People with a patio or balcony where charcoal and gas are banned or unwanted still want to grill for four to six guests. They need a free-standing electric patio grill with a lid, on a wheeled cart. One person rolls it out, plugs it into an outdoor socket, cooks, and puts it away against a wall. Food must have a place on both sides of the fire, and cooked food a warm place under the lid. The grill stands in rain and sun, in air up to 35 °C.

The maker is an appliance firm. It has pressing, moulding, tube and wire work, casting, machining, welding and most metal finishes in house or at regular suppliers, and buys extrusions, glass, textiles, electrical components and standard hardware.

| Need | Target or limit |
|---|---|
| Volume | 100,000 a year |
| Supply | earthed 120 V, 15 A socket (NEMA 5-15) |
| Cooking surface | at least 1,300 cm² |
| Ready to cook, lid shut | within 20 min |
| Size in use, lid shut | at most 1,150 wide, 750 deep, 1,150 mm high |
| Width when stored | at most 800 mm |
| Height of the side surfaces | 700 to 900 mm |
| Each side surface | takes a 230 × 380 mm tray, and 8 kg even at its corner |
| Warm place | 1.5 kg, spread |
| Mass | at most 27 kg |
| Lid | lifts with at most 20 N, stays open by itself |
| Sway of the firebox, cart held at the ground | at most 5 mm under a 50 N push from the front |
| Grease | at least 0.5 litre, emptied without tools |
| Weather | splash-proof, IP24 |
| Factory cost | at most US$90 |

---

**What the socket and the guests ask for**

The socket gives at most 120 × 15 = 1,800 W. For a quick preheat I use nearly all of it: 1,750 W, or 14.6 A. The worst mechanical cases are 8 kg (78.5 N) on the corner of one side surface, and 50 N against the firebox.

**A round firebox**

1,300 cm² could be a 300 × 433 mm rectangle or a 407 mm circle. The rectangle needs welded corners or a harder draw, and its grease has farther to run from the corners. A round bowl is drawn in one piece and drains to one central hole, so I take the circle, with a 435 mm grate. Less two finger notches, it has about 1,470 cm².

Cost rules out a stainless firebox. Bowl, reflector, grate and lid are DC01 steel, 0.6 to 0.9 mm thick, to be enamelled. The model still has them painted, and the steel must become an enamelling grade such as DC01EK.

**Heat up, grease down**

The element lies about 40 mm under the grate. Below it a 30° cone reflects heat upwards and leads grease to the drain. The grate lies inside the cone's mouth, so grease runs down the inside. Its ribs sear; its 3.2 mm slots hold back draughts.

The bowl must stay cool enough for plastic next to it. Mineral wool would soak up fat and water. Instead a bright stainless 430 shield stands between reflector and bowl, with about 6 mm of air inside its upright wall and 8 mm outside. It rises above all the bowl's bolts. Fibre washers, 3 mm thick, part bowl and cart.

**Keeping rain from the wiring**

A controller that plugs onto the element is cheap, but leaves live parts to be sealed at every use. I build a capillary thermostat into a closed space at the front. Its back is a bare stainless plate on 12 mm ceramic spacers; panel and chin, in flame-retardant PA6-GF30, close the rest. Silicone sleeves seal the element's ends and the bulb, and a gasket seals the shaft. The panel's rear lip hangs 5.5 mm below the plate's top edge, behind it, so water falls outside the wiring. The earth wire ends on the plate, to which the element's flanges are screwed. A 142 °C one-shot cut-out sits there too.

**A lid that needs no latch**

The lid's step rests on the bowl's flange. Its back is cut away and hangs outside a fixed wind shield, which carries hinge and warming rack. Smoke leaves between the two. Opened to 95°, the lid is past its balance point and rests on two rods.

**Wide in use, narrow in store**

A fixed deck 800 mm wide leaves 400 − 237 = 163 mm beside the lid, too little for the tray. So the outer parts fold, and the deck reaches 505 mm from the centre.

Struts under the shelves would add pieces and a latch. Instead each shelf hangs on two 3 mm steel arms by 6 mm pins: pivot pins in upright slots, and catch pins 18.5 mm above them in notches. Its load pulls it tight; lifting it 7 mm frees it.

With 8 kg at a corner, one arm takes about 90 N, 198 mm out from its notch. The 23 × 3.04 mm section there has a modulus of 268 mm³, so 17,800 / 268 = 66 MPa, low for S355.

**A cart that does not sway**

The legs are 38.1 × 1.5 mm tube. Under 25 N at the foot such a leg bends only about 0.6 mm over 770 mm, so thicker legs gain little. The soft place is the joint to the 3 mm rail. A 14 × 2 mm tube between the rail's arms, behind the legs, makes a frame of each side. Polypropylene braces tie the two sides together, and a wire shelf between them holds tools.

**Processes at 100,000 a year**

- Lid, bowl, heat shield and reflector are deep drawn and pierced afterwards, with no undercuts.
- Rails, brackets and tray guide come from progressive dies, with one bend radius each.
- Legs, side tubes and handle are bent at about two diameters or more.
- Racks are resistance welded from a few wire sizes, then plated.
- Wings, shelves, panel and chin are moulded with walls near 3 mm. PA6-GF30 stands the warmth beside the bowl better than polypropylene, which I keep for braces, feet and wheels.
- The handle's collars are die cast.

For cost, wings, shelves, rails and braces each fit both sides of the cart, and one 4.2 × 16 screw closes all the deck and panel housings. Element, thermostat, cut-out, thermometer, cord and fasteners are bought.

**Order of assembly**

1. Weld and coat the leg sets; join them over the wire shelf with the braces; add feet and wheels.
2. Fit tray guide, spacers, sleeves, back plate and brackets to the bowl.
3. Bolt bowl and wind shield between the rails; drop in the liners; fit element and bulb, with the thermostat hanging on its capillary.
4. Close wings and shelves round rails and pins.
5. Fit and wire the panel, close the chin, and test earth and insulation.
6. Add grate, rack, tray and lid.

**Check against the brief**

- Supply: met at the nominal rating, 14.6 A. An element more than 2.9% over its rating would pass 15 A, so it is ordered at no more than 2% over, which draws 14.9 A.
- Cooking surface: met, 1,470 cm² against 1,300.
- Preheating: to be tested.
- Size: met, 1,010 × 647 × 1,006 mm, with handle, thermometer and plug, against 1,150 × 750 × 1,150.
- Stored width: met, 662 of 800 mm with the shelves hanging down, and about 710 mm if friction leaves them at 83°.
- Side surfaces: height and tray room met, 800 mm high, with 505 − 237 = 268 mm beside the lid for the tray's 230, and 428 mm front to back for its 380. The load is to be tested: the steel arms carry 8 kg at a corner, but the strength and creep of the warm plastic are not settled. The near pins press on their seats with 17,800 / 18.5 = 960 N each; the stress this causes must be checked against the plastic's strength at the shelf's temperature. A corner load also lifts the shelf's other end with about 11 N, against its weight and the friction of its pins. Its slot stops it after 7 mm, and the loaded end stays in its notch, so the shelf may tilt but does not fold.
- Warm place: met for a spread 1.5 kg. With the rack's weight, each 6 mm carrier holds about 960 Nmm between hook tip and heel, 28 mm apart in height; that makes about 85 MPa at its front bend, low for S355. On the two carriers alone, 1.5 kg more than 23 mm outside one of them would tip the rack, whose ends lie 124 mm out. So a 5 mm wire leg hangs under each end, 1.4 mm above a rib of the grate. The worst place on the rim is then 20 mm outside the line from hook to leg: 14.7 × 20 = 294 Nmm, against 4.4 × 118 = 519 Nmm from the rack's own weight. This holds only while the grate's ribs run front to back, and nothing keys the round grate: turned about 11° either way, it brings a finger notch under one leg, and that end can tip again. The instructions must show how the grate lies. For cleaning the rack lifts out, before the grate.
- Mass: met by estimate, 22.6 of 27 kg; to be weighed. To roll the grill, one person lifts the wings' front edge with about 222 × 232 / 446 = 115 N; the wings' hold is to be tested.
- Lid: about 13 N by estimate, to be tested; it stays open at 95°.
- Sway: 2 to 3 mm by estimate, to be tested. On a smooth floor a push of roughly 30 N at the rim may roll the cart first, because it unloads the front feet. It stops when the push does. With locked wheels the grill would tip over instead, at about 222 × 232 / 816 = 63 N with the lid shut and (222 × 232 − 27 × 320) / 816 = 53 N with the lid's 27 N swung some 320 mm back, so they stay free.
- Grease: met, about 1 litre against 0.5; the tray lifts over two 3 mm keepers and pulls out to the rear.
- IP24: to be tested.
- Sun and 35 °C air: not shown. The outer plastics need UV-stabilised grades, which the model doesn't name yet, and temperatures must be measured in 35 °C air.
- Cost: not costed, so US$90 isn't shown; parts and assembly must be priced before release. Enamelled mild steel, shared parts and the single housing screw serve it.

The weakest point is the cut-out's margin. I estimate the back plate at 105 to 125 °C in normal use and up to 140 °C with the thermostat stuck, so the 142 °C fuse might not open. Only 15 °C part normal use from the fault, too little for any fuse, so protection against a stuck thermostat is missed. The fuse must move to where that fault shows far more, perhaps with another opening to seal. This place has to be found, and a temperature test must settle the fuse's rating. The model below doesn't have the new place yet; it must be in it before release. The bare metal handle's temperature must be measured too.

design.py (build123d, millimetres) builds the pieces and their assembly, and ends with product, the parts list, where each made piece names the folder of its shop programs. Its other words: bodies: what moves as one, the first standing still; joins: how the copies of a body hold; joints: a tree, each at 0 in the pose drawn; after: joints that move first; holds_by: the pair that keeps a setting, or hand, or load; flexible: thin and springy; stops: copies that meet at the end of a range; cables: drawn only; order: each copy with the way it comes from, and how far; show: about six seconds of the product at work; comes_out: pulls right out; carries: the load of its use; yearly: how many are made in a year; spec: the ratings, loads, sizes and flows of such a product; turn: leaves its place by turning. Part 1 of 2:

FILE: design.py
"""Electric patio grill: a round firebox under a domed lid, on a wheeled cart with two folding shelves."""
from functools import cache
from math import acos, asin, atan2, cos, degrees, hypot, radians, sin, sqrt, tan

from build123d import *


# Table: wings and shelves, measured down from the deck
deck_z, table_x, table_y, table_corner = 800, 505, 214, 55
joint_x, joint_gap = 277, 1.5
table_h, table_edge, lip_h, wall, reveal, draft_angle = 44, 22, 9, 3, 0.8, 1.5
deck_r, wing_r = 232, 234  # an air gap round the bowl, open below, so that rain falls through
boss_d, pilot_d, well_d, well_z = 9.5, 3.1, 11, -22  # for 4.2 tapping screws
shelf_screws = [(x, y) for x in (305, 408) for y in (-194, 194)]
wing_screws = [(256, y) for y in (-194, -90, 90, 194)]
rib_t, shelf_ribs, bearing_w, wing_ribs = 2, (0, 75), 15, (30, 130)
pin_d, pin_l, pivot, catch, shelf_lift = 6, 12, (301, -30), (291, -11.5), 7

# Control panel and knob
panel_x, panel_bulge, panel_drop, panel_fullness, chin_h = 191, 93, 71, 2.2, 37
knob_r, ring_d, ring_floor, knob_d, knob_z, grip, grip_z = 275, 83, 3.2, 57, 7, (31, 48), 33
shaft_d, shaft_flat, regulator_holes = 6, 1.4, (-14, 14)  # oven thermostat: 6 x 4.6 D shaft, M4 at 28
seat_d, seat_h, gasket_d, gasket_t, gasket_room = 80.5, 0.3, 56, 1, 0.8  # a flat seat and a seal under the trim ring
chin_screws, panel_angles, panel_bolt_z, bush_d, bush_flats = [-0.8, -0.33, 0.33, 0.8], (-24, 24), 770, 16, 14
back_t, back_half, back_top, back_foot, back_arc, drip_z = 0.91, 41.5, 790.5, 688, 220, 785  # the wiring space's back, and the lip over it
spacer_d, spacer_l, sleeve_d, sleeve_grip, sleeve_squeeze = 12, 12, 16, 1, 1
probe_d, probe_l, probe_z = 6, 75, 773  # the thermostat's bulb

# Cart
leg_d, leg_wall, leg_bend_r = 38.1, 1.5, 76
knee_x, knee_z, leg_y, leg_splay, leg_lean, leg_flare = 124, 668, 175, 10.5, 5.5, 37
leg_top_z, rear_leg_z = 780, 45
vent_d, vent_up = 8, 102  # a hole in each leg's outer side, above the knee
tie_d, tie_wall, tie_x, tie_z, tie_bow, tie_angle, tie_end = 14, 2, 214, 767, 28, 35, 22  # the tube between a front and a rear leg; a spanner passes between it and the bowl
foot_h, foot_wall, foot_edge, foot_screw_h = 45, 2.5, 6, 28
brace_top, brace_foot, brace_reach, brace_back, brace_bow, brace_r, brace_wall = 239, 371, 30, 12, 56, 800, 2.5
brace_notch_x, brace_notch_w = 86, 12
brace_screws, access_d = (280, 345), 10
wire_z, wire_d, cross_d, wire_pitch, wire_l, middle_l = 408, 5, 6, 44, 456, 300
set_down = 0.04  # crossing wires sink into each other at their welds
wheel_d, wheel_w, treads = 150, 38, 60
axle_d, saddle_x, collar_t, axle_in, axle_out, axle_thread, clip_x, clip_hole = 10, 24, 3, 62, 50, 22, 45, 2.4

# Firebox
bowl_t, bowl_r, rim_r, rim_z, bowl_z, waist_z, bowl_taper = 0.76, 224, 233, 816, 640, 742, 28
cone_t, cone_slope, cone_gap, heat_shield_flat, heat_shield_r, reflector_flat, reflector_r = 0.61, 30, 8, 67.5, 215.5, 46, 209
ledge_z, mouth_r, mouth_z = 799, 220, 812  # the reflector's seat for the grate
drain_d, drain_step, window, window_x = 64, 6, (42, 18), 45
m4_hole, m5_hole, m6_hole, tapping_hole = 4.5, 5.5, 6.6, 4.6  # clearance holes
bolt_z, mount_angles, shield_angles = 784, (60, 120, 240, 300), (120, 180, 240)
rail_t, rail_x, arm_x, tab_w, fibre_t = 3.04, 271, 172, 22, 3
bracket_t, bracket_w, bracket_l, bracket_h, bracket_hole, ledge_hole = 2.66, 20, 25, 23, 15, 17
element_z, element_d, element_r, element_x, element_angles, rest_y, rest_d, rest_l = 761, 8, 160, 36, (-14, 14), 60, 4, 424
stud_z, stud_angle = 730, 12  # earth stud and thermal cut-out
grate_d, grate_t, rib_pitch, rib_h, valley_w, slot_w, hoop_d, hoop_r, finger_d, finger_x = 435, 0.91, 24, 9, 9, 3.2, 6, 213, 26, 199
shield_t, shield_half, shield_shoulder, shield_foot, shield_side, shield_top, shield_corner = 1.9, 70, 26, 776, 845, 918, 5
rack_z, rack_d, rack_y, rack_pitch, rack_rows, rack_r, carrier_d, carrier_x = 885, 3, 36, 22, 8, 200, 6, 80
rack_leg_x, rack_leg_l = 8 * rib_pitch, 72  # a leg under each end of the rack, over a rib of the grate
tray_t, tray_x, tray_front, tray_back, tray_h, tray_rim, tray_z = 0.61, 92, -134, 96, 30, 10, 629
guide_t, guide_y, guide_lip, guide_screws = 0.91, 88, 9, [(-82, 0), (82, 0)]
tray_ear, keeper_y, keeper_w, keeper_h, tray_tilt, pull_w, pull_y = 11.5, 101, 6.5, 3, 1.2, 80, 146  # the tray's stops and its pull

# Lid
lid_t, lid_r, skirt_r, skirt_z, dome_z = 0.91, 226, 236, 803, 820
crown_r, crown_y, crown_z, crease_r = 380, 33, 619, 20
lid_stretch, cut_y, cut_slope = 30, 60, 32  # the back overhangs the wind shield and drips outside the bowl's rim
hinge_x, hinge_y, hinge_z, lid_open = 146, 196, 858, 95
ear_t, eye_r, ear_seam, washer_t, shoulder_d, shoulder_l = 1.9, 9, (21, 48), 1.6, 8, 8
stop_d, stop_l, stop = 6, 14, (38, -31)  # the rods that stop the lid, placed from the hinge
handle_d, handle_wall, handle_x, handle_z, handle_toe, handle_leg = 30, 1, 123, 877, 10, 40
collar_d, collar_h, collar_stub = 56, 6, 25
spigot_d, spigot_l, spigot_lead, collar_floor, cross_pin_d, cross_pin_l = 28.05, 14, 0.8, 8, 3, 6  # the spigot is knurled, to grip the tube's raw bore
gauge_tilt, bezel_d, bezel_h, bezel_t, gauge_d = 16, 71, 7, 0.61, 54

# Worked out from the sizes above
ALIGN_UP = (Align.CENTER, Align.CENTER, Align.MIN)
ALIGN_DOWN = (Align.CENTER, Align.CENTER, Align.MAX)
SIDES = (1, -1)
turns = (Rot(0, 0, 0), Rot(0, 0, 180))
deck = Pos(0, 0, deck_z)
inner_r, dome_r = bowl_r - bowl_t, lid_r + lid_t
bolt_angles = (*mount_angles, shield_angles[1])
back_r = hypot(bowl_r + spacer_l, spacer_d / 2)
front_r = back_r + back_t
arm_y = leg_y - leg_d / 2
bearing_y = arm_y - rail_t / 2
valley_z = ledge_z + hoop_d
panel_slope = atan2(panel_drop, table_y + panel_bulge - deck_r)
dial = Pos(0, -knob_r, deck_z - (knob_r - deck_r) * tan(panel_slope)) * Rot(degrees(panel_slope), 0, 0) * Pos(0, 0, seat_h)
cart = Pos(0, -leg_y, knee_z) * Rot(90 - leg_lean, 0, 0)  # the plane of two legs, from their knees
gauge = Pos(0, crown_y, crown_z) * Rot(gauge_tilt, 0, 0) * Pos(0, 0, crown_r + lid_t)


def sag(half, radius):
    """How far a flat seat of this half width stands off a curved wall."""
    return radius - sqrt(radius**2 - half**2)


def polar(r, angle):
    """x and y at an angle from the front."""
    return r * sin(radians(angle)), -r * cos(radians(angle))


def outline(corners):
    """A face through corners (u, v) or (u, v, radius)."""
    with BuildSketch() as sketch:
        Polygon(*[c[:2] for c in corners], align=None)
        for c in corners:
            if len(c) > 2:
                fillet(sketch.vertices().sort_by_distance(c[:2])[0], c[2])
    return sketch.sketch


def sheet_section(corners, t):
    """Sheet of thickness t on the left of a line through corners (u, v, radius)."""
    with BuildSketch() as sketch:
        with BuildLine():
            FilletPolyline(*[c[:2] for c in corners], radius=[c[2] for c in corners[1:-1]])
            offset(amount=t, side=Side.LEFT)
        make_face()
    return sketch.sketch


def revolved(section):
    with BuildPart() as part:
        with BuildSketch(Plane.XZ):
            add(section)
        revolve(axis=Axis.Z)
    return part.part


def shell(corners, t):
    """A round pressing, from the corners (r, z, radius) of its underside."""
    return revolved(sheet_section(corners, t))


def bent(d, moves, tube_wall=0):
    """Wire or tube that starts along x. A move is a straight length, or (angle to the left, radius)."""
    with BuildPart() as part:
        with BuildLine() as path:
            point, way = Vector(), Vector(1, 0, 0)
            for move in moves:
                edge = JernArc(point, way, move[1], move[0]) if isinstance(move, tuple) else Line(point, point + way * move)
                point, way = edge @ 1, edge % 1
        with BuildSketch(Plane.YZ):
            Circle(d / 2)
            if tube_wall:
                Circle(d / 2 - tube_wall, mode=Mode.SUBTRACT)
        sweep(path=path.line)
    return part.part


def post(x, y, d, root, tip, taper=0.5):
    """A drafted boss or core pin, d across at its tip."""
    way = 1 if tip > root else -1
    return Solid.make_cone(d / 2 + abs(tip - root) * tan(radians(taper)), d / 2, abs(tip - root), Plane((x, y, root), z_dir=(0, 0, way)))


def blade(x0, x1, y, t, root, tip, taper=0.5):
    """A drafted rib or slot along x, t thick at its root."""
    with BuildPart() as part:
        with BuildSketch(Plane(((x0 + x1) / 2, y, root), x_dir=(1, 0, 0), z_dir=(0, 0, tip - root))):
            Rectangle(x1 - x0, t)
        extrude(amount=abs(tip - root), taper=taper)
    return part.part


def bore(seat, d, reach=6):
    """A hole through a wall, along the z of its seat."""
    return Solid.make_cylinder(d / 2, 2 * reach, Plane(seat * Pos(0, 0, -reach)))


# ---------------------------------------------------------------- Firebox
def bowl_radius(z):
    return bowl_r - max(waist_z - z, 0) * tan(radians(bowl_taper))


def on_bowl(angle, z):
    """A seat on the bowl's outside: z points outward, y upward."""
    return Rot(0, 0, angle) * Pos(0, -bowl_radius(z), z) * Rot(90 + bowl_taper * (z < waist_z), 0, 0)


bowl_corners = [(0, bowl_z), (bowl_radius(bowl_z), bowl_z, 70), (bowl_r, waist_z, 40), (bowl_r, rim_z - bowl_t, 3.2), (rim_r, rim_z - bowl_t)]
terminal_seats = [Pos(s * element_x, sag(element_x, bowl_r) - bowl_r, element_z) * Rot(90, 0, 0) for s in SIDES]
bowl_holes = [(Pos(0, 0, bowl_z), drain_d + 2 * drain_step), (on_bowl(0, probe_z), probe_d + 1),
              *[(on_bowl(a, bolt_z), m6_hole) for a in bolt_angles],
              *[(on_bowl(a, panel_bolt_z), m6_hole) for a in panel_angles],
              *[(on_bowl(a, element_z), m4_hole) for a in element_angles],
              *[(seat, element_d + 1) for seat in terminal_seats],
              *[(Pos(x, y, bowl_z), m5_hole) for x, y in guide_screws]]


def make_bowl():
    with BuildPart() as part:
        add(shell(bowl_corners, bowl_t))
        add([bore(seat, d) for seat, d in bowl_holes], mode=Mode.SUBTRACT)
    return part.part


def cone_corners(z, flat, r):
    return [(0, z), (flat, z, 5), (r, z + (r - flat) * tan(radians(cone_slope)), 5)]


heat_shield_corners = [*cone_corners(bowl_z + bowl_t, heat_shield_flat, heat_shield_r), (heat_shield_r, ledge_z - cone_t - 0.08)]  # allowance on the trimmed edge
reflector_corners = [*cone_corners(bowl_z + bowl_t + cone_gap, reflector_flat, reflector_r), (reflector_r, ledge_z - cone_t, 2.5), (mouth_r, ledge_z - cone_t, 2.5), (mouth_r, mouth_z)]


def cone_holes(corners, drain):
    return [(Pos(0, 0, corners[0][1]), drain), (Pos(0, -corners[2][0], probe_z) * Rot(90, 0, 0), probe_d + 3)]


def pierced_cone(corners, drain):
    with BuildPart() as part:
        add(shell(corners, cone_t))
        add([bore(seat, d) for seat, d in cone_holes(corners, drain)], mode=Mode.SUBTRACT)
        with BuildSketch(Plane.XZ), Locations(*[(s * window_x, element_z) for s in SIDES]):
            RectangleRounded(*window, 3)
        extrude(amount=bowl_r, mode=Mode.SUBTRACT)
    return part.part


rest_seat = Pos(0, rest_y, element_z - (element_d + rest_d) / 2) * Rot(0, 90, 0)
rest_hole, rest_passage = (Pos(0, 0, 0.3) * rest_seat, rest_d + 0.6), (rest_seat, 2 * rest_d)


def make_heat_shield():  # bright sheet, seated in the bowl's taper; it rises past every bolt and carries the reflector
    with BuildPart() as part:
        add(pierced_cone(heat_shield_corners, drain_d + drain_step))
        add(bore(*rest_passage, bowl_r), mode=Mode.SUBTRACT)
    return part.part


def make_reflector():  # the grate lies in its mouth, so that all grease runs down the inside
    with BuildPart() as part:
        add(pierced_cone(reflector_corners, drain_d))
        add(bore(*rest_hole, bowl_r), mode=Mode.SUBTRACT)
    return part.part


def straight(d, length):
    with BuildPart() as part:
        Cylinder(d / 2, length)
        chamfer(part.edges().filter_by(GeomType.CIRCLE), 0.5)
    return part.part


def make_element_rest():  # lies in two holes of the reflector and passes through the heat shield; the bowl shuts it in, with room to grow
    return straight(rest_d, rest_l)


def make_bracket():  # carries the panel on the back plate
    """The ledge's outer face is z = 0 and the back's is y = 0."""
    with BuildPart() as part:
        with BuildSketch(Plane.YZ):
            add(sheet_section([(0, bracket_h), (0, 0, 2 * bracket_t), (bracket_l, 0)], bracket_t))
        extrude(amount=bracket_w / 2, both=True)
        fillet([e for e in part.edges() if e.length < 1.01 * bracket_t], 3)
        add([bore(Pos(0, 0, bracket_hole) * Rot(90, 0, 0), m6_hole), bore(Pos(0, ledge_hole, 0), tapping_hole)], mode=Mode.SUBTRACT)
    return part.part


notch_angle, notch_w, notch_z = degrees(asin(carrier_x / inner_r)), carrier_d + 2, rack_z - carrier_d / 2


def make_wind_shield():
    middle, spread = (shield_half + shield_shoulder) / 2, radians(shield_half - shield_shoulder) / 2
    fall = degrees(atan2((shield_top - shield_side) / 2, inner_r * sin(spread)))
    with BuildPart() as part:
        with BuildSketch(Plane.YZ.rotated((0, 0, -shield_half))), Locations((inner_r, shield_foot)):
            Rectangle(shield_t, shield_top - shield_foot, align=(Align.MAX, Align.MIN))
        revolve(axis=Axis.Z, revolution_arc=2 * shield_half)
        for s in SIDES:
            split(bisect_by=Plane(Rot(0, 0, -s * middle) * Pos(0, 0, (shield_top + shield_side) / 2) * Rot(0, s * fall, 0)), keep=Keep.BOTTOM)
        fillet([e for e in part.edges() if e.length < 1.1 * shield_t], shield_corner)
        with Locations(*[Rot(0, 0, s * notch_angle) * Pos(0, inner_r, notch_z) for s in SIDES]):
            Box(notch_w, 10, shield_top - notch_z + 1, align=ALIGN_UP, mode=Mode.SUBTRACT)
        add([bore(on_bowl(a, bolt_z), m6_hole) for a in shield_angles], mode=Mode.SUBTRACT)
    return part.part


valleys = [(k + 0.5) * rib_pitch for k in range(-10, 10)]
grate_slots = [(x, k * (reach := sqrt((hoop_r - 8) ** 2 - x**2)) * 2 / 3, reach * 2 / 3 - 8) for x in valleys[2:-2] for k in (-1, 0, 1)]


def grate_shell():
    corners = [c for x in valleys for c in ((x - valley_w / 2, 0, 2.8), (x + valley_w / 2, 0, 2.8), (x + rib_pitch / 2, rib_h + 1, 1.9))]
    with BuildPart() as part:
        with BuildSketch(Plane.XZ):
            add(sheet_section(corners[:-1], grate_t))
        extrude(amount=valleys[-1], both=True)
    return part.part


def make_grate():
    with BuildPart() as part:
        add(grate_shell())
        Cylinder(grate_d / 2, 40, mode=Mode.INTERSECT)
        with BuildSketch():  # two notches to lift it by
            for s in SIDES:
                SlotCenterPoint((s * grate_d / 2, 0), (s * finger_x, 0), finger_d)
        extrude(amount=20, both=True, mode=Mode.SUBTRACT)
        with BuildSketch():
            for x, y, length in grate_slots:
                with Locations((x, y)):
                    SlotOverall(length, slot_w, rotation=90)
        extrude(amount=grate_t, mode=Mode.SUBTRACT)
    return part.part


def make_grate_hoop():  # its ends are butt welded; drawn as a whole ring
    with BuildPart() as part:
        Torus(hoop_r, hoop_d / 2)
    return part.part


rack_reach = [rack_r + 4, *[sqrt(rack_r**2 - (rack_y + (k + 0.5) * rack_pitch) ** 2) for k in range(rack_rows - 1)], carrier_x + 8]
mat_moves = [m for k in range(rack_rows) for m in (rack_reach[k] + rack_reach[k + 1], (180 * (-1) ** k, rack_pitch / 2))][:-1]
mat_start = Pos(-rack_reach[0], rack_y, rack_z + (carrier_d + rack_d) / 2)
rim_angle = degrees(asin((rack_y - 6) / rack_r))
rim_moves = [(180 - 2 * rim_angle, rack_r)]
rim_start = Rot(0, 0, rim_angle) * Pos(rack_r, 0, rack_z + rack_d + (carrier_d + wire_d) / 2) * Rot(0, 0, 90)
carrier_bend, hook_angle, hook_l, strut_angle = 1.5 * carrier_d, 115, 2 * carrier_d, 8.5
hook_y = sqrt((inner_r + carrier_d / 2 * cos(radians(hook_angle - 90))) ** 2 - carrier_x**2) + hook_l * sin(radians(hook_angle - 90)) - carrier_bend * sin(radians(hook_angle))
heel_y = sqrt((inner_r - shield_t - carrier_d / 2) ** 2 - carrier_x**2)
nose_y = rack_y - 4
strut_l = (heel_y - nose_y - carrier_bend) / cos(radians(strut_angle)) + 2 * carrier_bend * tan(radians(strut_angle))
carrier_moves = [hook_l, (hook_angle, carrier_bend), hook_y - nose_y, (180 - strut_angle, carrier_bend), strut_l, (strut_angle - 90, carrier_bend), 10]
carrier_start = Plane.YZ.location * Pos(hook_y, rack_z - carrier_bend) * Rot(0, 0, -hook_angle) * Pos(hook_l, carrier_bend) * Rot(0, 0, 180)


def make_rack_mat():
    return bent(rack_d, mat_moves)


def make_rack_rim():
    return bent(wire_d, rim_moves)


def make_rack_leg():  # ends just above the grate, which stops the rack from tipping under a heavy item on its end
    return straight(wire_d, rack_leg_l)


def make_rack_carrier():  # hooks over the wind shield and props itself against it
    return bent(carrier_d, carrier_moves)


def tray_plug(grow, trim):
    """The tray's room and all above its rim, larger by grow."""
    with BuildPart() as part:
        with BuildSketch():
            add(tray_plan(grow))
        extrude(amount=-tray_h - grow, taper=5)
        fillet(part.edges().group_by(Axis.Z)[0], 5 + grow)
        with Locations((0, 0, -grow)):
            Box(2 * (tray_x + trim), 2 * (trim - tray_front), 5, align=ALIGN_UP)
        under = part.faces().filter_by(Plane.XY).sort_by(Axis.Z)[1]
        fillet(under.inner_wires()[0].edges(), 3 - grow)
    return part.part


def tray_plan(grow):
    x, front, back = tray_x + grow, tray_front - grow, tray_back + grow
    with BuildSketch() as sketch:
        with Locations((0, back)):
            Rectangle(2 * x, 400, align=(Align.CENTER, Align.MAX))
        with Locations((0, tray_front + 180)):
            Circle(180 + grow, mode=Mode.INTERSECT)
        fillet(sketch.vertices(), 16 + grow)
    return sketch.sketch


def tray_shell(trim=30):
    return tray_plug(tray_t, trim) - tray_plug(0, trim + 1)


pull_hole = (0, (tray_back + tray_rim + pull_y) / 2)


def make_grease_tray():
    with BuildPart() as part:
        add(tray_shell())
        with BuildSketch():
            add(tray_plan(tray_rim))
            with Locations((0, guide_y + 0.25)):  # ears that lie between the guide's end and its keepers, and a pull
                RectangleRounded(2 * (tray_x + tray_rim + 5), tray_ear, 3, align=(Align.CENTER, Align.MIN))
                RectangleRounded(pull_w, pull_y - guide_y, 12, align=(Align.CENTER, Align.MIN))
            with Locations(pull_hole):
                Circle(finger_d / 2, mode=Mode.SUBTRACT)
        extrude(amount=tray_h + 5, both=True, mode=Mode.INTERSECT)
    return part.part


guide_x, guide_h = tray_x + tray_rim + 2.5, bowl_z - tray_z + tray_t + guide_t


def make_tray_guide():
    half = [(guide_x - guide_lip, -guide_h), (guide_x, -guide_h, 2 * guide_t), (guide_x, 0, 2 * guide_t)]
    with BuildPart() as part:
        with BuildSketch(Plane.XZ):
            add(sheet_section(half + [(-c[0], *c[1:]) for c in half[::-1]], guide_t))
        extrude(amount=guide_y, both=True)
        keeper = [(guide_y, -guide_h), (keeper_y + guide_t, -guide_h, 2 * guide_t), (keeper_y + guide_t, guide_t + keeper_h - guide_h)]
        for x in (guide_x - guide_lip, guide_lip - guide_x - keeper_w):  # each lip ends in an upturned keeper, which the tray is lifted over
            with BuildSketch(Plane.YZ.offset(x)):
                add(sheet_section(keeper, guide_t))
            extrude(amount=keeper_w)
        add([bore(Pos(), drain_d + 3 * drain_step), *[bore(Pos(x, y), m5_hole) for x, y in guide_screws]], mode=Mode.SUBTRACT)
    return part.part


# ---------------------------------------------------------------- Lid
def stretched(section):
    """A section (r, z) led round the lid: two half turns, lid_stretch apart."""
    with BuildPart() as part:
        for y, arc in ((0, -180), (lid_stretch, 180)):
            with BuildSketch(Plane.XZ.offset(-y)):
                add(section)
            revolve(axis=Axis((0, y, 0), (0, 0, arc)), revolution_arc=180)
        with BuildSketch(Plane.XZ):
            add(section)
            mirror(about=Plane.YZ)
        extrude(amount=-lid_stretch)
    return part.part


def lid_form(grow, foot=skirt_z):
    """The room under the lid, larger by grow: a stepped rim, a round wall, and a flatter crown that meets it in a crease."""
    step = dome_z - rim_z
    with BuildSketch() as section:
        with BuildLine():
            rim = FilletPolyline((0, foot), (skirt_r + grow, foot), (skirt_r + grow, rim_z + grow), (lid_r + step, rim_z + grow), radius=[0, 3 + grow])
            cove = JernArc(rim @ 1, (-1, 0), step - grow, -90)
            dome = JernArc(cove @ 1, (0, 1), lid_r + grow, 90)
            Line(dome @ 1, (0, foot))
        make_face()
    with BuildPart() as part:
        add(stretched(section.sketch))
        with Locations((0, crown_y, crown_z)):
            Sphere(crown_r + grow, rotation=(0, 90, 0), mode=Mode.INTERSECT)
        fillet(part.faces().sort_by(Axis.Z)[-1].edges(), crease_r + grow)
    return part.part


def on_dome(x, z, back=-1):
    """A seat on the lid's round wall, whose y has no part along the product's x."""
    out = Vector(x, back * sqrt(dome_r**2 - x**2 - (z - dome_z) ** 2), z - dome_z)
    return Plane(out + Vector(0, 0, dome_z), x_dir=Vector(1, 0, 0) - out * x / dome_r**2, z_dir=out).location


handle_seats = [on_dome(s * handle_x, handle_z) for s in SIDES]
lid_holes = [(gauge, m6_hole), *[(seat, m5_hole) for seat in handle_seats]]


def make_lid():
    with BuildPart() as part:
        add(lid_form(lid_t))
        add(lid_form(0, skirt_z - 1), mode=Mode.SUBTRACT)
        split(bisect_by=Plane(Pos(0, cut_y, skirt_z) * Rot(cut_slope, 0, 0)))  # clears the wind shield
        add([bore(seat, d) for seat, d in lid_holes], mode=Mode.SUBTRACT)
    return part.part


# The hinge's ears are flat plates, drawn in y and z from its axis. Long seams spread the stop's load over the thin shells
lid_ear_x = hinge_x + (ear_t + washer_t + shoulder_l) / 2  # midway on the screw's shoulder, with 2 mm of play each way
seam_r, seam_y = sqrt(dome_r**2 - lid_ear_x**2), sqrt(inner_r**2 - hinge_x**2) - hinge_y
tail_angle = degrees(atan2(stop[1], stop[0]) + asin((eye_r + stop_d / 2) / hypot(*stop))) + lid_open
ear_foot = rim_z + 2 - hinge_z

def turned(u, v, angle):
    return tuple(Vector(u, v).rotate(Axis.Z, angle))[:2]


def on_seam(angle, r):
    y, z = turned(r, 0, angle)
    return y + lid_stretch - hinge_y, z + dome_z - hinge_z


lid_ear_corners = [on_seam(ear_seam[0] - 1, seam_r / cos(radians(1))), (*on_seam(sum(ear_seam) / 2, seam_r / cos(radians(ear_seam[1] - ear_seam[0]) / 2)), seam_r),
                   on_seam(ear_seam[1] + 1, seam_r / cos(radians(1))), (*on_seam(ear_seam[1] + 1, seam_r + 4), 2),
                   (*turned(hypot(*stop) + eye_r, -eye_r, tail_angle), 5), *[(*turned(-eye_r - 1, v, tail_angle), 7) for v in (-eye_r, eye_r + 2)]]
shield_ear_corners = [(seam_y, ear_foot), (stop[0] + eye_r, ear_foot, 4), (stop[0] + eye_r, stop[1] + 8, 6), (5, eye_r, 7), (-5, eye_r, 7), (seam_y, -2)]
lid_ear_holes = [((0, 0), shoulder_d + 0.4)]
shield_ear_holes = [((0, 0), 6.2), (stop, stop_d + 0.2)]

def ear(corners, holes):
    with BuildPart() as part:
        with BuildSketch():
            add(outline(corners))
            for at, d in holes:
                with Locations(at):
                    Circle(d / 2, mode=Mode.SUBTRACT)
        extrude(amount=ear_t)
    return part.part


def make_lid_ear():  # its tail lands on the stop rod
    return ear(lid_ear_corners, lid_ear_holes)


def make_shield_ear():
    return ear(shield_ear_corners, shield_ear_holes)


def make_stop_rod():
    return straight(stop_d, stop_l)


handle_ways = [Vector(-s * sin(radians(handle_toe)), -cos(radians(handle_toe)), 0) for s in SIDES]
collar_places = [Plane(seat.position, x_dir=Plane(seat).z_dir.cross(way), z_dir=way).location for seat, way in zip(handle_seats, handle_ways)]
collar_seat = Rot(-Plane(handle_seats[0]).z_dir.get_angle(handle_ways[0]), 0, 0)
handle_r = (handle_x - handle_leg * sin(radians(handle_toe))) / cos(radians(handle_toe))
handle_moves = [handle_leg - collar_stub, (2 * handle_toe - 180, handle_r), handle_leg - collar_stub]
handle_start = Plane(handle_seats[0].position + handle_ways[0] * collar_stub, x_dir=handle_ways[0], z_dir=(0, 0, 1))
cross_pin_seat = Pos(0, -handle_d / 2, collar_stub + spigot_l / 2) * Rot(90, 0, 0)  # pins the tube to the spigot
handle_holes = [handle_start.location.inverse() * place * cross_pin_seat for place in collar_places]


def make_handle():
    with BuildPart() as part:
        add(bent(handle_d, handle_moves, handle_wall))
        add([bore(seat, cross_pin_d) for seat in handle_holes], mode=Mode.SUBTRACT)
    return part.part


def dome_under_collar():
    return Solid.make_sphere(dome_r).moved(collar_seat * Pos(0, 0, -dome_r) * Rot(0, 90, 0))


def make_handle_collar(machined=True):
    """z is the tube's axis; the base lies aslant on the lid."""
    r = collar_d / 2
    with BuildPart() as part:
        add(revolved(outline([(0, -4), (r + 3, -4), (r + 3, -0.5), (r - 7, collar_h - 1, 5), (0, collar_h - 1)])).moved(collar_seat))
        for s in SIDES:
            with BuildSketch(Plane.XY.offset(s * r)):
                Ellipse(r - s, r * Plane(collar_seat).z_dir.Z - s)
        loft(mode=Mode.INTERSECT)
        add(post(0, 0, handle_d, -20, collar_stub, 1))
        split(bisect_by=Plane.XY.offset(-21))
        add(dome_under_collar(), mode=Mode.SUBTRACT)
        if machined:
            with Locations((0, 0, collar_stub)):
                Cylinder(spigot_d / 2, spigot_l, align=ALIGN_UP)
            chamfer(part.edges().sort_by(Axis.Z)[-1], spigot_lead)
        else:
            add(post(0, 0, spigot_d + 0.6, collar_stub, collar_stub + spigot_l, 1.3))
        add(post(0, 0, spigot_d - 7, collar_stub + spigot_l, -10, 1.5).split(Plane(collar_seat).offset(collar_floor)), mode=Mode.SUBTRACT)
        if machined:
            add([bore(collar_seat, 5, collar_floor + 1), bore(cross_pin_seat, cross_pin_d)], mode=Mode.SUBTRACT)  # M5
    return part.part


bezel_foot = -sag(bezel_d / 2, crown_r + lid_t)
bezel_corners = [(0, bezel_h), (bezel_d / 2 - 4, bezel_h, 3), (bezel_d / 2 + 4, 2 * bezel_foot - bezel_h)]


def make_bezel():
    with BuildPart() as part:
        add(shell(bezel_corners, bezel_t))
        split(bisect_by=Plane.XY.offset(bezel_foot))
        add(bore(Pos(0, 0, bezel_h), m6_hole), mode=Mode.SUBTRACT)
    return part.part


# ---------------------------------------------------------------- Wings and shelves, with z = 0 at the deck
@cache
def table(inset, top):
    """The body of all the tops, or of all the frames, from the seam between them, smaller by inset."""
    margin, height, edge = (inset, lip_h, 4) if top else (inset + reveal, table_h - lip_h, table_edge)
    with BuildPart() as part:
        with BuildSketch(Plane.XY.offset(-lip_h)):
            RectangleRounded(2 * (table_x - margin), 2 * (table_y - margin), table_corner - margin)
        extrude(amount=(height - inset) * (1 if top else -1), taper=draft_angle)
        fillet(part.edges().group_by(Axis.Z)[-1 if top else 0], edge - inset)
    return part.part


@cache
def table_part(side, inset, top):
    """What lies outside (1) or inside (-1) the joint on the right."""
    x = joint_x + side * (joint_gap / 2 + inset + reveal * (not top))
    with BuildPart() as part:
        add(table(inset, top))
        split(bisect_by=Plane((x, 0, -lip_h), z_dir=(side, 0, tan(radians(draft_angle)) * (-1 if top else 1))))
        split(bisect_by=Plane.YZ.offset(120))
    return part.part


def wing_plan():
    """Trims a wing to the bowl and to the control panel."""
    with BuildPart() as part:
        with BuildSketch(Plane.XY.offset(-lip_h)):
            Polygon((reveal, 0), (2 * panel_x + reveal, -2 * table_y), (2 * panel_x + reveal, 2 * table_y), align=None)
        extrude(amount=table_h, both=True)
        Cylinder(wing_r, 4 * table_h, mode=Mode.SUBTRACT)
    return part.part


def well_pins(screws):
    return [post(x, y, well_d, -table_h - 1, well_z - wall, 1) for x, y in screws]


def screwed_frame(side, screws, ribs):
    with BuildPart() as part:
        add(table_part(side, 0, False))
        add(table_part(side, wall, False), mode=Mode.SUBTRACT)
        inside = [post(x, y, well_d + 5, -table_h, well_z, 1) & table_part(side, wall / 2, False) for x, y in screws]
        add(inside + ribs)
        add(well_pins(screws) + [bore(Pos(x, y, well_z), tapping_hole) for x, y in screws], mode=Mode.SUBTRACT)
    return part.part


def screwed_top(side, screws):
    with BuildPart() as part:
        add(table_part(side, 0, True))
        add(table_part(side, wall, True), mode=Mode.SUBTRACT)
        add([post(x, y, boss_d - 1, -wall, well_z) for x, y in screws])
        add([post(x, y, pilot_d, well_z, -wall) for x, y in screws], mode=Mode.SUBTRACT)
    return part.part


def both(values):
    return sorted({s * v for v in values for s in SIDES})


def arm_slots(x0, x1, bottom):
    return [blade(x0, x1, y, rail_t + 2.2, -lip_h, bottom) for y in both([bearing_y])]


def pin_pockets(root, ledge=0):
    """From above they seat the pins, from below they core out the seats; the ribs on each side stay whole."""
    def pocket(x, y, floor):
        half = pin_d / 2 + 0.05 + abs(root - floor) * tan(radians(0.5))
        return blade(x - half, x + half, y, pin_l + 0.7, root, floor)

    return [pocket(x, y, z - pin_d / 2 - ledge) for x, z in (pivot, catch) for y in both([bearing_y])]


bearing_ribs, bearing_x = both([bearing_y - bearing_w / 2, bearing_y + bearing_w / 2]), (catch[0] - 6.7, pivot[0] + 6.7)


def make_shelf_frame():
    ribs = [blade(joint_x, table_x, y, rib_t + 0.4, -table_h, -lip_h) for y in both(shelf_ribs) + bearing_ribs]
    bearings = [blade(*bearing_x, y, bearing_w, -table_h, -lip_h) for y in both([bearing_y])]
    with BuildPart() as part:
        add(screwed_frame(1, shelf_screws, [rib & table_part(1, wall / 2, False) for rib in ribs + bearings]))
        add(pin_pockets(-lip_h) + pin_pockets(-table_h - 1, wall), mode=Mode.SUBTRACT)
        add(arm_slots(joint_x - 2, pivot[0] + 34, -table_h - 1), mode=Mode.SUBTRACT)
    return part.part


def make_shelf_top():
    with BuildPart() as part:
        add(screwed_top(1, shelf_screws))
        add([blade(x, table_x, y, rib_t - 0.2, -wall, -lip_h) & table_part(1, wall / 2, True) for x, ribs in ((joint_x, both(shelf_ribs)), (bearing_x[1] + 3, bearing_ribs)) for y in ribs])
        add([blade(x - 2.7, x + 2.7, y, 2.6, -wall, z + pin_d / 2) for x, z in (pivot, catch) for y in both([bearing_y + s * 4.4 for s in SIDES])])  # hold the pins down
        add([blade(joint_x - 2, joint_x + 4.5, y, 20, -lip_h - 1, 1, 1) for y in both([arm_y - 5])], mode=Mode.SUBTRACT)  # clears the rail when folded
    return part.part


def make_wing_frame():
    ribs = [blade(tie_x + tie_bow + tie_d / 2 + 2, rail_x - 6, y, rib_t + 0.4, -table_h + wall, -wall - rail_t) for y in both(wing_ribs)]  # press the rail to the top
    with BuildPart() as part:
        add(screwed_frame(-1, wing_screws, ribs))
        add(wing_plan(), mode=Mode.INTERSECT)
        add(arm_slots(rail_x - 2, joint_x + 2, -table_h + 4.5), mode=Mode.SUBTRACT)
        add([blade(100, 222, y, leg_d + 7, -lip_h, -table_h - 1, 1) for y in both([leg_y - 1.5])], mode=Mode.SUBTRACT)  # for the legs
    return part.part


def make_wing_top():
    with BuildPart() as part:
        add(screwed_top(-1, wing_screws))
        add(wing_plan(), mode=Mode.INTERSECT)
    return part.part


# The rail's arms: a slot for the pivot pin, a notch with a horn for the catch pin, a lug that stops the folded shelf, and a 22 degree ramp between
bears, pin_room = pin_d / 2 + 0.1, pin_d + 0.6  # the play lies on the unloaded side of each pin, so that the shelf stands level
arm_root, horn_x, notch_floor = -wall - 2 * rail_t, catch[0] + bears, catch[1] - pin_d / 2 - 0.5
lug_z = pivot[1] + shelf_lift + pivot[0] - catch[0] - pin_d / 2
arm_corners = [(arm_x, arm_root), (arm_x, -56, 4), (arm_x + 30, -56, 4), (arm_x + 50, -38, 4), (pivot[0] + 22, -38, 4), (pivot[0] + 22, lug_z, 1.5), (pivot[0] + 17, lug_z, 1.5),
               (pivot[0] - 3, -8, 8), (horn_x, -8, 1.2), (horn_x, notch_floor, 2.5), (horn_x - pin_room, notch_floor, 2.5),
               (horn_x - pin_room, -11, 1.2), (rail_x, -11, 1.2), (rail_x, arm_root)]
arm_slot = (pivot[0] - bears + pin_room / 2, pivot[1] + shelf_lift / 2, shelf_lift + pin_d, pin_room)
tab_root, tab_foot = bowl_r + fibre_t + 2 * rail_t, bolt_z - deck_z - 10


def tab_point(side, r, across):
    """A point r out from the bowl's axis along a mounting tab, and so far toward the rail's middle."""
    return turned(r, -side * across, side * (90 - mount_angles[0]))


rail_half = [(rail_x, arm_y - 2 * rail_t), (arm_x, arm_y - 2 * rail_t), (arm_x, arm_y - 2 * rail_t - 3, 1.5), (*tab_point(1, tab_root + 4, -tab_w / 2), 1.5), tab_point(1, tab_root, -tab_w / 2),
             tab_point(1, tab_root, tab_w / 2), (*tab_point(1, tab_root + 5, tab_w / 2), 1.5), (wing_r, 55, 20)]
rail_corners = rail_half + [(c[0], -c[1], *c[2:]) for c in rail_half[::-1]]


def make_side_rail():
    def fold(place, width):
        return Solid.revolve(Face.make_rect(rail_t, width, Plane(place * Pos(0, 0, -wall - rail_t / 2) * Rot(0, 90, 0))), 90, Axis(place * Pos(0, 0, arm_root) * Rot(-90, 0, 0)))

    with BuildPart() as part:
        with BuildSketch(Plane.XY.offset(-wall)):
            add(outline(rail_corners))
            with Locations(*wing_screws[1:3]):
                Circle(boss_d / 2, mode=Mode.SUBTRACT)
        extrude(amount=-rail_t)
        for s in SIDES:
            add(fold(Pos((arm_x + rail_x) / 2, s * (arm_y - 2 * rail_t)) * Rot(0, 0, s * 90), rail_x - arm_x))
            with BuildSketch(Plane.XZ.offset(s * bearing_y)):
                add(outline(arm_corners))
                with Locations(arm_slot[:2]):
                    SlotOverall(*arm_slot[2:], rotation=90, mode=Mode.SUBTRACT)
            extrude(amount=rail_t / 2, both=True)
            tab = Rot(0, 0, s * (90 - mount_angles[0]))
            add(fold(tab * Pos(tab_root, 0) * Rot(0, 0, 180), tab_w))
            with BuildSketch(Plane(tab * Plane.YZ.offset(bowl_r + fibre_t).location)):
                add(outline([(-tab_w / 2, arm_root), (-tab_w / 2, tab_foot, 4), (tab_w / 2, tab_foot, 4), (tab_w / 2, arm_root)]))
                with Locations((0, bolt_z - deck_z)):
                    Circle(m6_hole / 2, mode=Mode.SUBTRACT)
            extrude(amount=rail_t)
    return part.part


tie_bend = 2 * tie_d
tie_slant = (tie_bow - 2 * tie_bend * (1 - cos(radians(tie_angle)))) / sin(radians(tie_angle))
tie_half = [tie_end, (-tie_angle, tie_bend), tie_slant, (tie_angle, tie_bend)]
tie_moves = [*tie_half, 2 * (arm_y - rail_t - tie_end - 2 * tie_bend * sin(radians(tie_angle)) - tie_slant * cos(radians(tie_angle))), *tie_half[::-1]]
tie_start = Pos(tie_x, rail_t - arm_y, tie_z) * Rot(0, 0, 90)


def make_side_tube():  # welded to the arms behind both legs, it makes a stiff frame of each leg set
    return bent(tie_d, tie_moves, tie_wall)


# ---------------------------------------------------------------- Control panel, chin and back plate, which close round the wiring
def on_back(angle, z):
    """A seat on the back plate, inside the wiring space: z points outward, y upward."""
    return Rot(0, 0, angle) * Pos(0, -front_r, z) * Rot(90, 0, 0)


back_holes = [(0, probe_z, probe_d + 1), (-stud_angle, stud_z, m5_hole), (stud_angle, stud_z, m4_hole),
              *[(s * degrees(asin(element_x / back_r)), element_z, element_d + 1) for s in SIDES],
              *[(a, element_z, m4_hole) for a in element_angles], *[(a, panel_bolt_z, m6_hole) for a in panel_angles]]


def make_back_plate():  # bright sheet on ceramic spacers: it keeps the bowl's heat, rain and grease from the wiring
    with BuildPart() as part:
        with BuildSketch(Plane.XZ.rotated((0, 0, -90 - back_half))), Locations((back_r, back_top)):
            Rectangle(back_t, back_top - back_foot + 1, align=(Align.MIN, Align.MAX))
        revolve(axis=Axis.Z, revolution_arc=2 * back_half)
        with Locations((0, 0, back_foot + back_arc)):
            Cylinder(back_arc, 4 * front_r, rotation=(90, 0, 0), mode=Mode.INTERSECT)
        fillet([e for e in part.edges() if e.length < 1.01 * back_t], 3)
        add([bore(on_back(a, z), d) for a, z, d in back_holes], mode=Mode.SUBTRACT)
    return part.part


def panel_edge(u):
    """Angle from the front, radius and height of the panel's outer edge; u runs from -1 to 1."""
    f = 1 - abs(u) ** panel_fullness
    x, y = panel_x * u, table_y + panel_bulge * f
    return degrees(atan2(x, y)), hypot(x, y), deck_z - panel_drop * f


def along_panel(section):
    """A body through sections that stand radially, each made from the edge's radius and height."""
    with BuildPart() as part:
        for k in range(-6, 7):
            angle, r, z = panel_edge(k / 6)
            with BuildSketch(Plane.XZ.rotated((0, 0, angle - 90))):
                add(outline(section(r, z)))
        loft()
    return part.part


def under_panel(r, z, depth, at):
    """Height of a surface so deep under the panel's face, at the radius at."""
    slope = (deck_z - z) / (r - deck_r)
    return deck_z - slope * (at - deck_r) - depth * hypot(1, slope)


@cache
def panel_core(depth):
    """All that lies deeper than this under the panel's face."""
    return along_panel(lambda r, z: [(at, under_panel(r, z, depth, at)) for at in (deck_r, r)] + [(r, 690), (deck_r, 690)])


def chin_screw(u):
    """Where a screw joins chin and panel: x, y, and the height at which they meet."""
    angle, r, z = panel_edge(u)
    return *polar(r - 26, angle), round(z - 10)


panel_ledge_z = panel_bolt_z - bracket_hole + bracket_t
panel_bosses = [*map(chin_screw, chin_screws), *[(*polar(front_r + ledge_hole, a), panel_ledge_z) for a in panel_angles]]


def make_control_panel():
    def section(r, z):  # the lip at its back hangs behind the back plate
        return [(deck_r, deck_z), (r - 0.3, z, 4), (r, z - lip_h), (r - wall + 0.4, z - lip_h), (r - wall, under_panel(r, z, wall, r - wall), 1),
                (deck_r + 2.4, under_panel(r, z, wall, deck_r + 2.4)), (deck_r + 2.1, drip_z), (deck_r - 0.3, drip_z)]

    def room(r, z):
        mid = r - wall / 2
        return [(back_r, under_panel(r, z, wall / 2, back_r)), (mid, under_panel(r, z, wall / 2, mid), 2.5), (mid, z - lip_h + 0.3), *chin_line(r, z, wall + 0.3, back_r)]

    with BuildPart() as end_walls:
        add([blade(front_r, table_y + panel_bulge, 0, 2.2, deck_z, deck_z - table_h).rotate(Axis.Z, s * (back_half - 0.4) - 90) for s in SIDES])
        add(along_panel(room), mode=Mode.INTERSECT)
    with BuildPart() as part:
        add(along_panel(section))
        add(end_walls.part)
        add([post(x, y, boss_d - 1, deck_z, z) & panel_core(wall / 2) for x, y, z in panel_bosses])
        add([post(x, y, pilot_d + 0.35, deck_z, z, -0.5) & panel_core(wall + 0.2) for x, y, z in panel_bosses], mode=Mode.SUBTRACT)
        add(post(0, 0, seat_d, -2.5, 0, 45).moved(dial))  # the ring's seat, flat on both sides; the rim overhangs it, so that the ring's gate stands free
        add(post(0, 0, ring_d - 11, -wall - 2.5, -wall, 45).moved(dial), mode=Mode.SUBTRACT)
        holes = [(0, shaft_d + 1), *[(y, m4_hole + 1) for y in regulator_holes]]  # cored along the pull, for the regulator's shaft and screws
        add([bore(Pos((dial * Pos(0, y, -wall / 2)).position), d) for y, d in holes], mode=Mode.SUBTRACT)
    return part.part


def chin_line(r, z, depth, end=front_r + 0.05):
    """The chin's section, so deep inside its face: rim, corner and the floor's end, which bears on the back plate."""
    floor = z - chin_h - (table_h - chin_h) * (z - deck_z + panel_drop) / panel_drop
    return [(r - reveal - depth, z - lip_h), (r - reveal - depth - 0.8, floor + depth, table_edge - depth), (end, floor + depth)]


bush_x, bush_y, bush_z = *polar(257, 25), 727


@cache
def chin_room():
    """All above the middle of the chin's wall, and above its rim."""
    def section(r, z):
        rim, corner, end = chin_line(r, z, wall / 2)
        return [(r + 40, deck_z + 10), (r + 40, rim[1] - 0.8), (rim[0], rim[1] - 0.8), corner, (end[0] - 8, end[1]), (end[0] - 8, deck_z + 10)]

    return along_panel(section)


def chin_wells(grow):
    """The pockets for the screws' heads and for the cord's bush, larger by grow."""
    spots = [(x, y, z - wall, well_d) for x, y, z in map(chin_screw, chin_screws)] + [(bush_x, bush_y, bush_z, bush_d + 10)]
    return [post(x, y, d + 5 * grow / wall, 670, z + grow, 1) for x, y, z, d in spots]


def make_chin():
    with BuildPart() as part:
        add(along_panel(lambda r, z: chin_line(r, z, 0) + chin_line(r, z, wall)[::-1]))
        add([well & chin_room() for well in chin_wells(wall)])
        add(chin_wells(0), mode=Mode.SUBTRACT)
        add([bore(Pos(*chin_screw(u)), tapping_hole) for u in chin_screws], mode=Mode.SUBTRACT)
        add(bore(Pos(0, -front_r - 8, deck_z - panel_drop - chin_h), 3), mode=Mode.SUBTRACT)  # a drain at the lowest place
        with BuildSketch(Plane.XY.offset(bush_z)), Locations((bush_x, bush_y)):  # the strain relief's double-D hole
            Circle(bush_d / 2)
            Rectangle(bush_flats, 2 * bush_d, mode=Mode.INTERSECT)
        extrude(amount=wall, mode=Mode.SUBTRACT)
    return part.part


ring_inner = knob_d / 2 + 1.5


def ring_corners():
    return [(0, gasket_room), (0, ring_floor), (ring_inner - 0.4, ring_floor), (ring_inner, 12, 1), (ring_inner + 4, 12, 2), (ring_d / 2 - 0.3, 5, 2), (ring_d / 2, 0),
            (ring_inner + 3, 0), (ring_inner + 3, gasket_room)]


def make_trim_ring():
    with BuildPart() as part:
        add(revolved(outline(ring_corners())))
        add(revolved(outline([(ring_inner + 1.7, 0), (ring_inner + 2, 9.8), (ring_inner + 3.3, 9.8), (ring_d / 2 - 2.4, 4), (ring_d / 2 - 2.2, 0)])), mode=Mode.SUBTRACT)
        add([bore(Pos(), shaft_d + 1), *[bore(Pos(0, y), m4_hole) for y in regulator_holes]], mode=Mode.SUBTRACT)
    return part.part


gasket_holes = [(0, shaft_d - 0.4), *[(y, 3.8) for y in regulator_holes]]


def make_ring_gasket():  # squeezed by a fifth under the ring, and tight on the shaft and both screws
    with BuildPart() as part:
        Cylinder(gasket_d / 2, gasket_t, align=ALIGN_UP)
        add([bore(Pos(0, y), d) for y, d in gasket_holes], mode=Mode.SUBTRACT)
    return part.part


def shaft_section(grow=0):
    with BuildSketch() as sketch:
        Circle((shaft_d + grow) / 2)
        split(bisect_by=Plane.XZ.offset((shaft_d + grow) / 2 - shaft_flat), keep=Keep.BOTTOM)
    return sketch.sketch


def knob_form(inset):
    with BuildPart() as part:
        add(revolved(outline([(0, knob_z), (knob_d / 2 - inset, knob_z), (knob_d / 2 - 1.5 - inset, 21 - inset, 4 - inset), (0, 21 - inset)])))
        with BuildSketch(Plane.XY.offset(grip_z - inset)):
            RectangleRounded(grip[0] - 2 - 2 * inset, grip[1] - 2 - 2 * inset, 9 - inset)
        extrude(amount=15 - grip_z, taper=-2)
    return part.part


knob_seat, clip_t = 8, 0.3
peg_y, peg_d, peg_l, peg_lead, peg_hole, peg_slot = 12, 3, 2.2, 0.4, 3.1, 4.1  # the cap's two pegs


def make_knob():
    with BuildPart() as part:
        add(knob_form(0))
        add(knob_form(2.2), mode=Mode.SUBTRACT)
        add(post(0, 0, shaft_d + 5, grip_z - 1, knob_z))
        with BuildSketch(Plane.XY.offset(knob_z)):
            add(shaft_section(2 * clip_t - 0.04))
        extrude(amount=knob_seat, mode=Mode.SUBTRACT)
        add(post(0, 0, shaft_d + 0.3, grip_z, knob_z + knob_seat, 0.7), mode=Mode.SUBTRACT)
        with BuildSketch(Plane.XY.offset(grip_z)):  # a hole places the cap, and a slot takes up the scatter between its pegs
            with Locations((0, peg_y)):
                Circle(peg_hole / 2)
            with Locations((0, -peg_y)):
                SlotOverall(peg_slot, peg_hole, rotation=90)
        extrude(amount=-2 * peg_l, mode=Mode.SUBTRACT)
    return part.part


def make_knob_cap():
    with BuildPart() as part:
        with BuildSketch():
            RectangleRounded(grip[0] - 2, grip[1] - 2, 9)
        extrude(amount=2.4, taper=3)
        fillet(part.edges().group_by(Axis.Z)[-1], 1.2)
        add([post(0, s * peg_y, peg_d, 0, -peg_l) for s in SIDES])
        chamfer(part.edges().group_by(Axis.Z)[0], peg_lead)
        add(blade(grip[1] / 2 - 9, grip[1] / 2, 0, 1.8, 2.5, 1.8, 10).rotate(Axis.Z, 90), mode=Mode.SUBTRACT)  # the pointer's tick
    return part.part


# ---------------------------------------------------------------- Cart
def leg_point(side, down):
    """A point on a leg's axis in the cart's plane, so far below the knee."""
    return Vector(side * (knee_x + down * tan(radians(leg_splay))), -down, 0)


def down_at(z):
    return (knee_z - z) / cos(radians(leg_lean))

def leg_frame(side, down):
    """On the leg's axis: z runs up the leg, y toward the middle of the cart."""
    return Plane(leg_point(side, down), x_dir=(cos(radians(leg_splay)), side * sin(radians(leg_splay)), 0), z_dir=leg_point(side, 0) - leg_point(side, down)).location


leg_tilt = acos(cos(radians(leg_splay)) * cos(radians(leg_lean)))
foot_r = leg_d / 2 + foot_wall
front_leg_z = (foot_r - foot_edge) * sin(leg_tilt) + foot_edge - (foot_edge - wall) * cos(leg_tilt)

axle_at = cart * Pos(leg_point(1, down_at(wheel_d / 2)))
axle_x, axle_y = axle_at.position.X, -axle_at.position.Y


def leg_path(side, rear):
    """The start and the moves of a leg, from its lower end."""
    low, knee = leg_point(side, down_at(rear_leg_z if rear else front_leg_z)), leg_point(side, 0)
    rise = leg_top_z - knee_z
    upper = Plane(cart).to_local_coords(Vector(side * (knee_x + rise * tan(radians(leg_flare))), -leg_y, leg_top_z)) - knee
    angle = (knee - low).get_angle(upper)
    taken = leg_bend_r * tan(radians(angle / 2))
    return Plane(low, x_dir=knee - low, z_dir=(knee - low).cross(upper)), [(knee - low).length - taken, (angle, leg_bend_r), upper.length - taken]


def leg_holes(side, rear):
    """Each hole: a point on the axis, the way it is drilled, its size, and whether it passes both walls."""
    holes = [(leg_point(side, down), Vector(0, 0, 1), d, d < access_d) for down in brace_screws for d in (m5_hole, access_d)]  # the head passes the near wall
    start, (_, (angle, _), _) = leg_path(side, rear)
    holes.append((leg_point(side, 0) + start.x_dir.rotate(Axis((0, 0, 0), start.z_dir), angle) * vent_up, start.y_dir.rotate(Axis((0, 0, 0), start.z_dir), angle) * -1, vent_d, False))
    holes.append((leg_point(side, down_at(wire_z)), Vector(side, 0, 0), cross_d + 0.6, False))
    if rear:
        return holes + [(leg_point(side, down_at(wheel_d / 2)), Vector(side, 0, 0), axle_d + 0.5, True)]
    return holes + [((leg_frame(side, down_at(front_leg_z)) * Pos(0, 0, foot_screw_h - wall)).position, Vector(0, 0, 1), 3.3, False)]


def make_leg(side, rear):
    start, moves = leg_path(side, rear)
    with BuildPart() as part:
        add(start * bent(leg_d, moves, leg_wall))
        add([Solid.make_cylinder(d / 2, 50 if through else 25, Plane(at - way * 25, z_dir=way)) for at, way, d, through in leg_holes(side, rear)], mode=Mode.SUBTRACT)
    return part.part


def make_front_right_leg():
    return make_leg(1, False)


def make_front_left_leg():
    return make_leg(-1, False)


def make_rear_left_leg():
    return make_leg(1, True)


def make_rear_right_leg():
    return make_leg(-1, True)


def between_legs(reach, inset, ends, corner):
    """A drafted block under the brace's bowed face: its sides reach past the legs' axes, face and ends are set in."""
    corners = [leg_point(s, down) + Vector(s * reach, 0, 0) for s, down in ((1, brace_foot - ends), (1, brace_top + ends), (-1, brace_top + ends), (-1, brace_foot - ends))]
    with BuildPart() as part:
        with BuildSketch(Plane.XY.offset(-brace_back)):
            Polygon(*[(c.X, c.Y) for c in corners], align=None)
        extrude(amount=brace_back + brace_bow + 1, taper=draft_angle)
        with Locations((0, 0, brace_bow - brace_r)):
            Cylinder(brace_r - inset, 1000, rotation=(90, 0, 0), mode=Mode.INTERSECT)
        sides = part.faces().filter_by(GeomType.CYLINDER)[0].edges().sort_by(Axis.X)
        fillet([sides[0], sides[-1]], corner)
    return part.part


def brace_form(inset=0):
    return between_legs(brace_reach - inset, inset, inset, 20 - inset)


def make_brace():
    r, sleeve = leg_d / 2, leg_d / 2 + 4
    bosses = [leg_point(s, down) for s in SIDES for down in brace_screws]
    with BuildPart() as inside:
        add([blade(brace_top, brace_foot, x, 1.9, brace_bow, 5).rotate(Axis.Z, -90) for x in both([wire_pitch * k for k in (0.5, 1.5, 2.5)])])
        add(blade(-160, 160, -(brace_top + brace_foot) / 2, 1.9, brace_bow, 5))
        for s in SIDES:
            add(blade(0, 160, 0, 3, brace_bow, -brace_back).moved(Pos(leg_point(s, brace_top - 10) - Vector(s * sleeve, 0, 0)) * Rot(0, 0, s * leg_splay - 90)))
        add([post(p.X, p.Y, 10, brace_bow, r - 3) for p in bosses])
        add(brace_form(brace_wall / 2), mode=Mode.INTERSECT)
    with BuildPart() as part:
        add(brace_form())
        add(brace_form(brace_wall), mode=Mode.SUBTRACT)
        add(inside.part)
        add(between_legs(-sleeve - 2.2, 13, -5, 10), mode=Mode.SUBTRACT)
        for s in SIDES:
            with BuildSketch(Plane(leg_frame(s, brace_foot + 10))):
                Circle(r)
                Polygon((r, 0), (r + 0.8, 15), (-r - 0.8, 15), (-r, 0), align=None)
            extrude(amount=brace_foot - brace_top + 25, mode=Mode.SUBTRACT)
            x = s * (leg_point(1, down_at(wire_z)).X - sleeve)
            add(blade(x - 6, x + 6, -down_at(wire_z), cross_d + 2, -brace_back, cross_d / 2 + 1, 2), mode=Mode.SUBTRACT)  # for the wire shelf
            add(blade(s * brace_notch_x - brace_notch_w / 2, s * brace_notch_x + brace_notch_w / 2, -brace_top, 12, brace_bow - 24, brace_bow - 9, 2), mode=Mode.SUBTRACT)
        add([post(p.X, p.Y, 3.6, r - 4, r + 12) for p in bosses], mode=Mode.SUBTRACT)
    return part.part


cross_at = (cart * Pos(leg_point(1, down_at(wire_z)))).position
cross_l = round(2 * (cross_at.X + leg_d / 2 - leg_wall - 0.5))


def make_shelf_wire():
    return straight(wire_d, wire_l)


def make_end_wire():
    return straight(cross_d, cross_l)


def make_middle_wire():
    return straight(cross_d, middle_l)


def make_foot_cap():
    r, flare = leg_d / 2 + 0.05, foot_h * tan(radians(0.6))
    with BuildPart() as part:
        add(revolved(outline([(0, 0), (foot_r, 0, foot_edge), (foot_r + flare, foot_h), (r + flare, foot_h), (r, wall), (0, wall)])))
        add([bore(Pos(0, r, foot_screw_h) * Rot(90, 0, 0), tapping_hole), bore(Pos(), 6)], mode=Mode.SUBTRACT)  # for its screw, and a drain
    return part.part


hub_d, bore_d = 17, axle_d + 0.3


def make_wheel():
    r, half, lean = wheel_d / 2, wheel_w / 2, wheel_w / 2 * tan(radians(1))
    with BuildPart() as part:
        add(revolved(outline([(bore_d / 2, 0), (r, 0), (r - 1.2, half, 3), (r - 4.6, half), (r - 4.6 - lean / 2, 1.5), (r - 19 + lean, 1.5), (r - 19, half - 1), (r - 21, half - 1), (r - 21 - lean, 1.5),
                              (hub_d / 2 + lean, 1.5), (hub_d / 2, half), (bore_d / 2 + lean / 2, half)])))
        with PolarLocations(0, 6):
            add(blade(hub_d / 2 - 1, r - 19.5, 0, 2, 1, half - 5))
        with BuildSketch(Plane.XY.offset(half + 0.5)), PolarLocations(r - 0.4, treads):
            Rectangle(5.6, 4.4)
        extrude(amount=1.5 - half, taper=3, mode=Mode.SUBTRACT)
        mirror(about=Plane.XY)
    return part.part


def make_saddle():  # gives collar and nut a square seat on the slanting leg
    with BuildPart() as part:
        add(post(0, 0, 18.6, 10, saddle_x))
        add(post(0, 0, axle_d + 0.3, saddle_x, 10), mode=Mode.SUBTRACT)
        Cylinder(leg_d / 2, 80, rotation=(0, 90 - leg_splay, 0), mode=Mode.SUBTRACT)
    return part.part


def saddle_place(side, way):
    """On the leg of this side, facing along way (1 or -1) in the cart's x."""
    up = Plane(leg_frame(side, 100)).z_dir
    return Plane(leg_point(side, down_at(wheel_d / 2)), x_dir=(0, 1 if up.X * way > 0 else -1, 0), z_dir=(way, 0, 0)).location
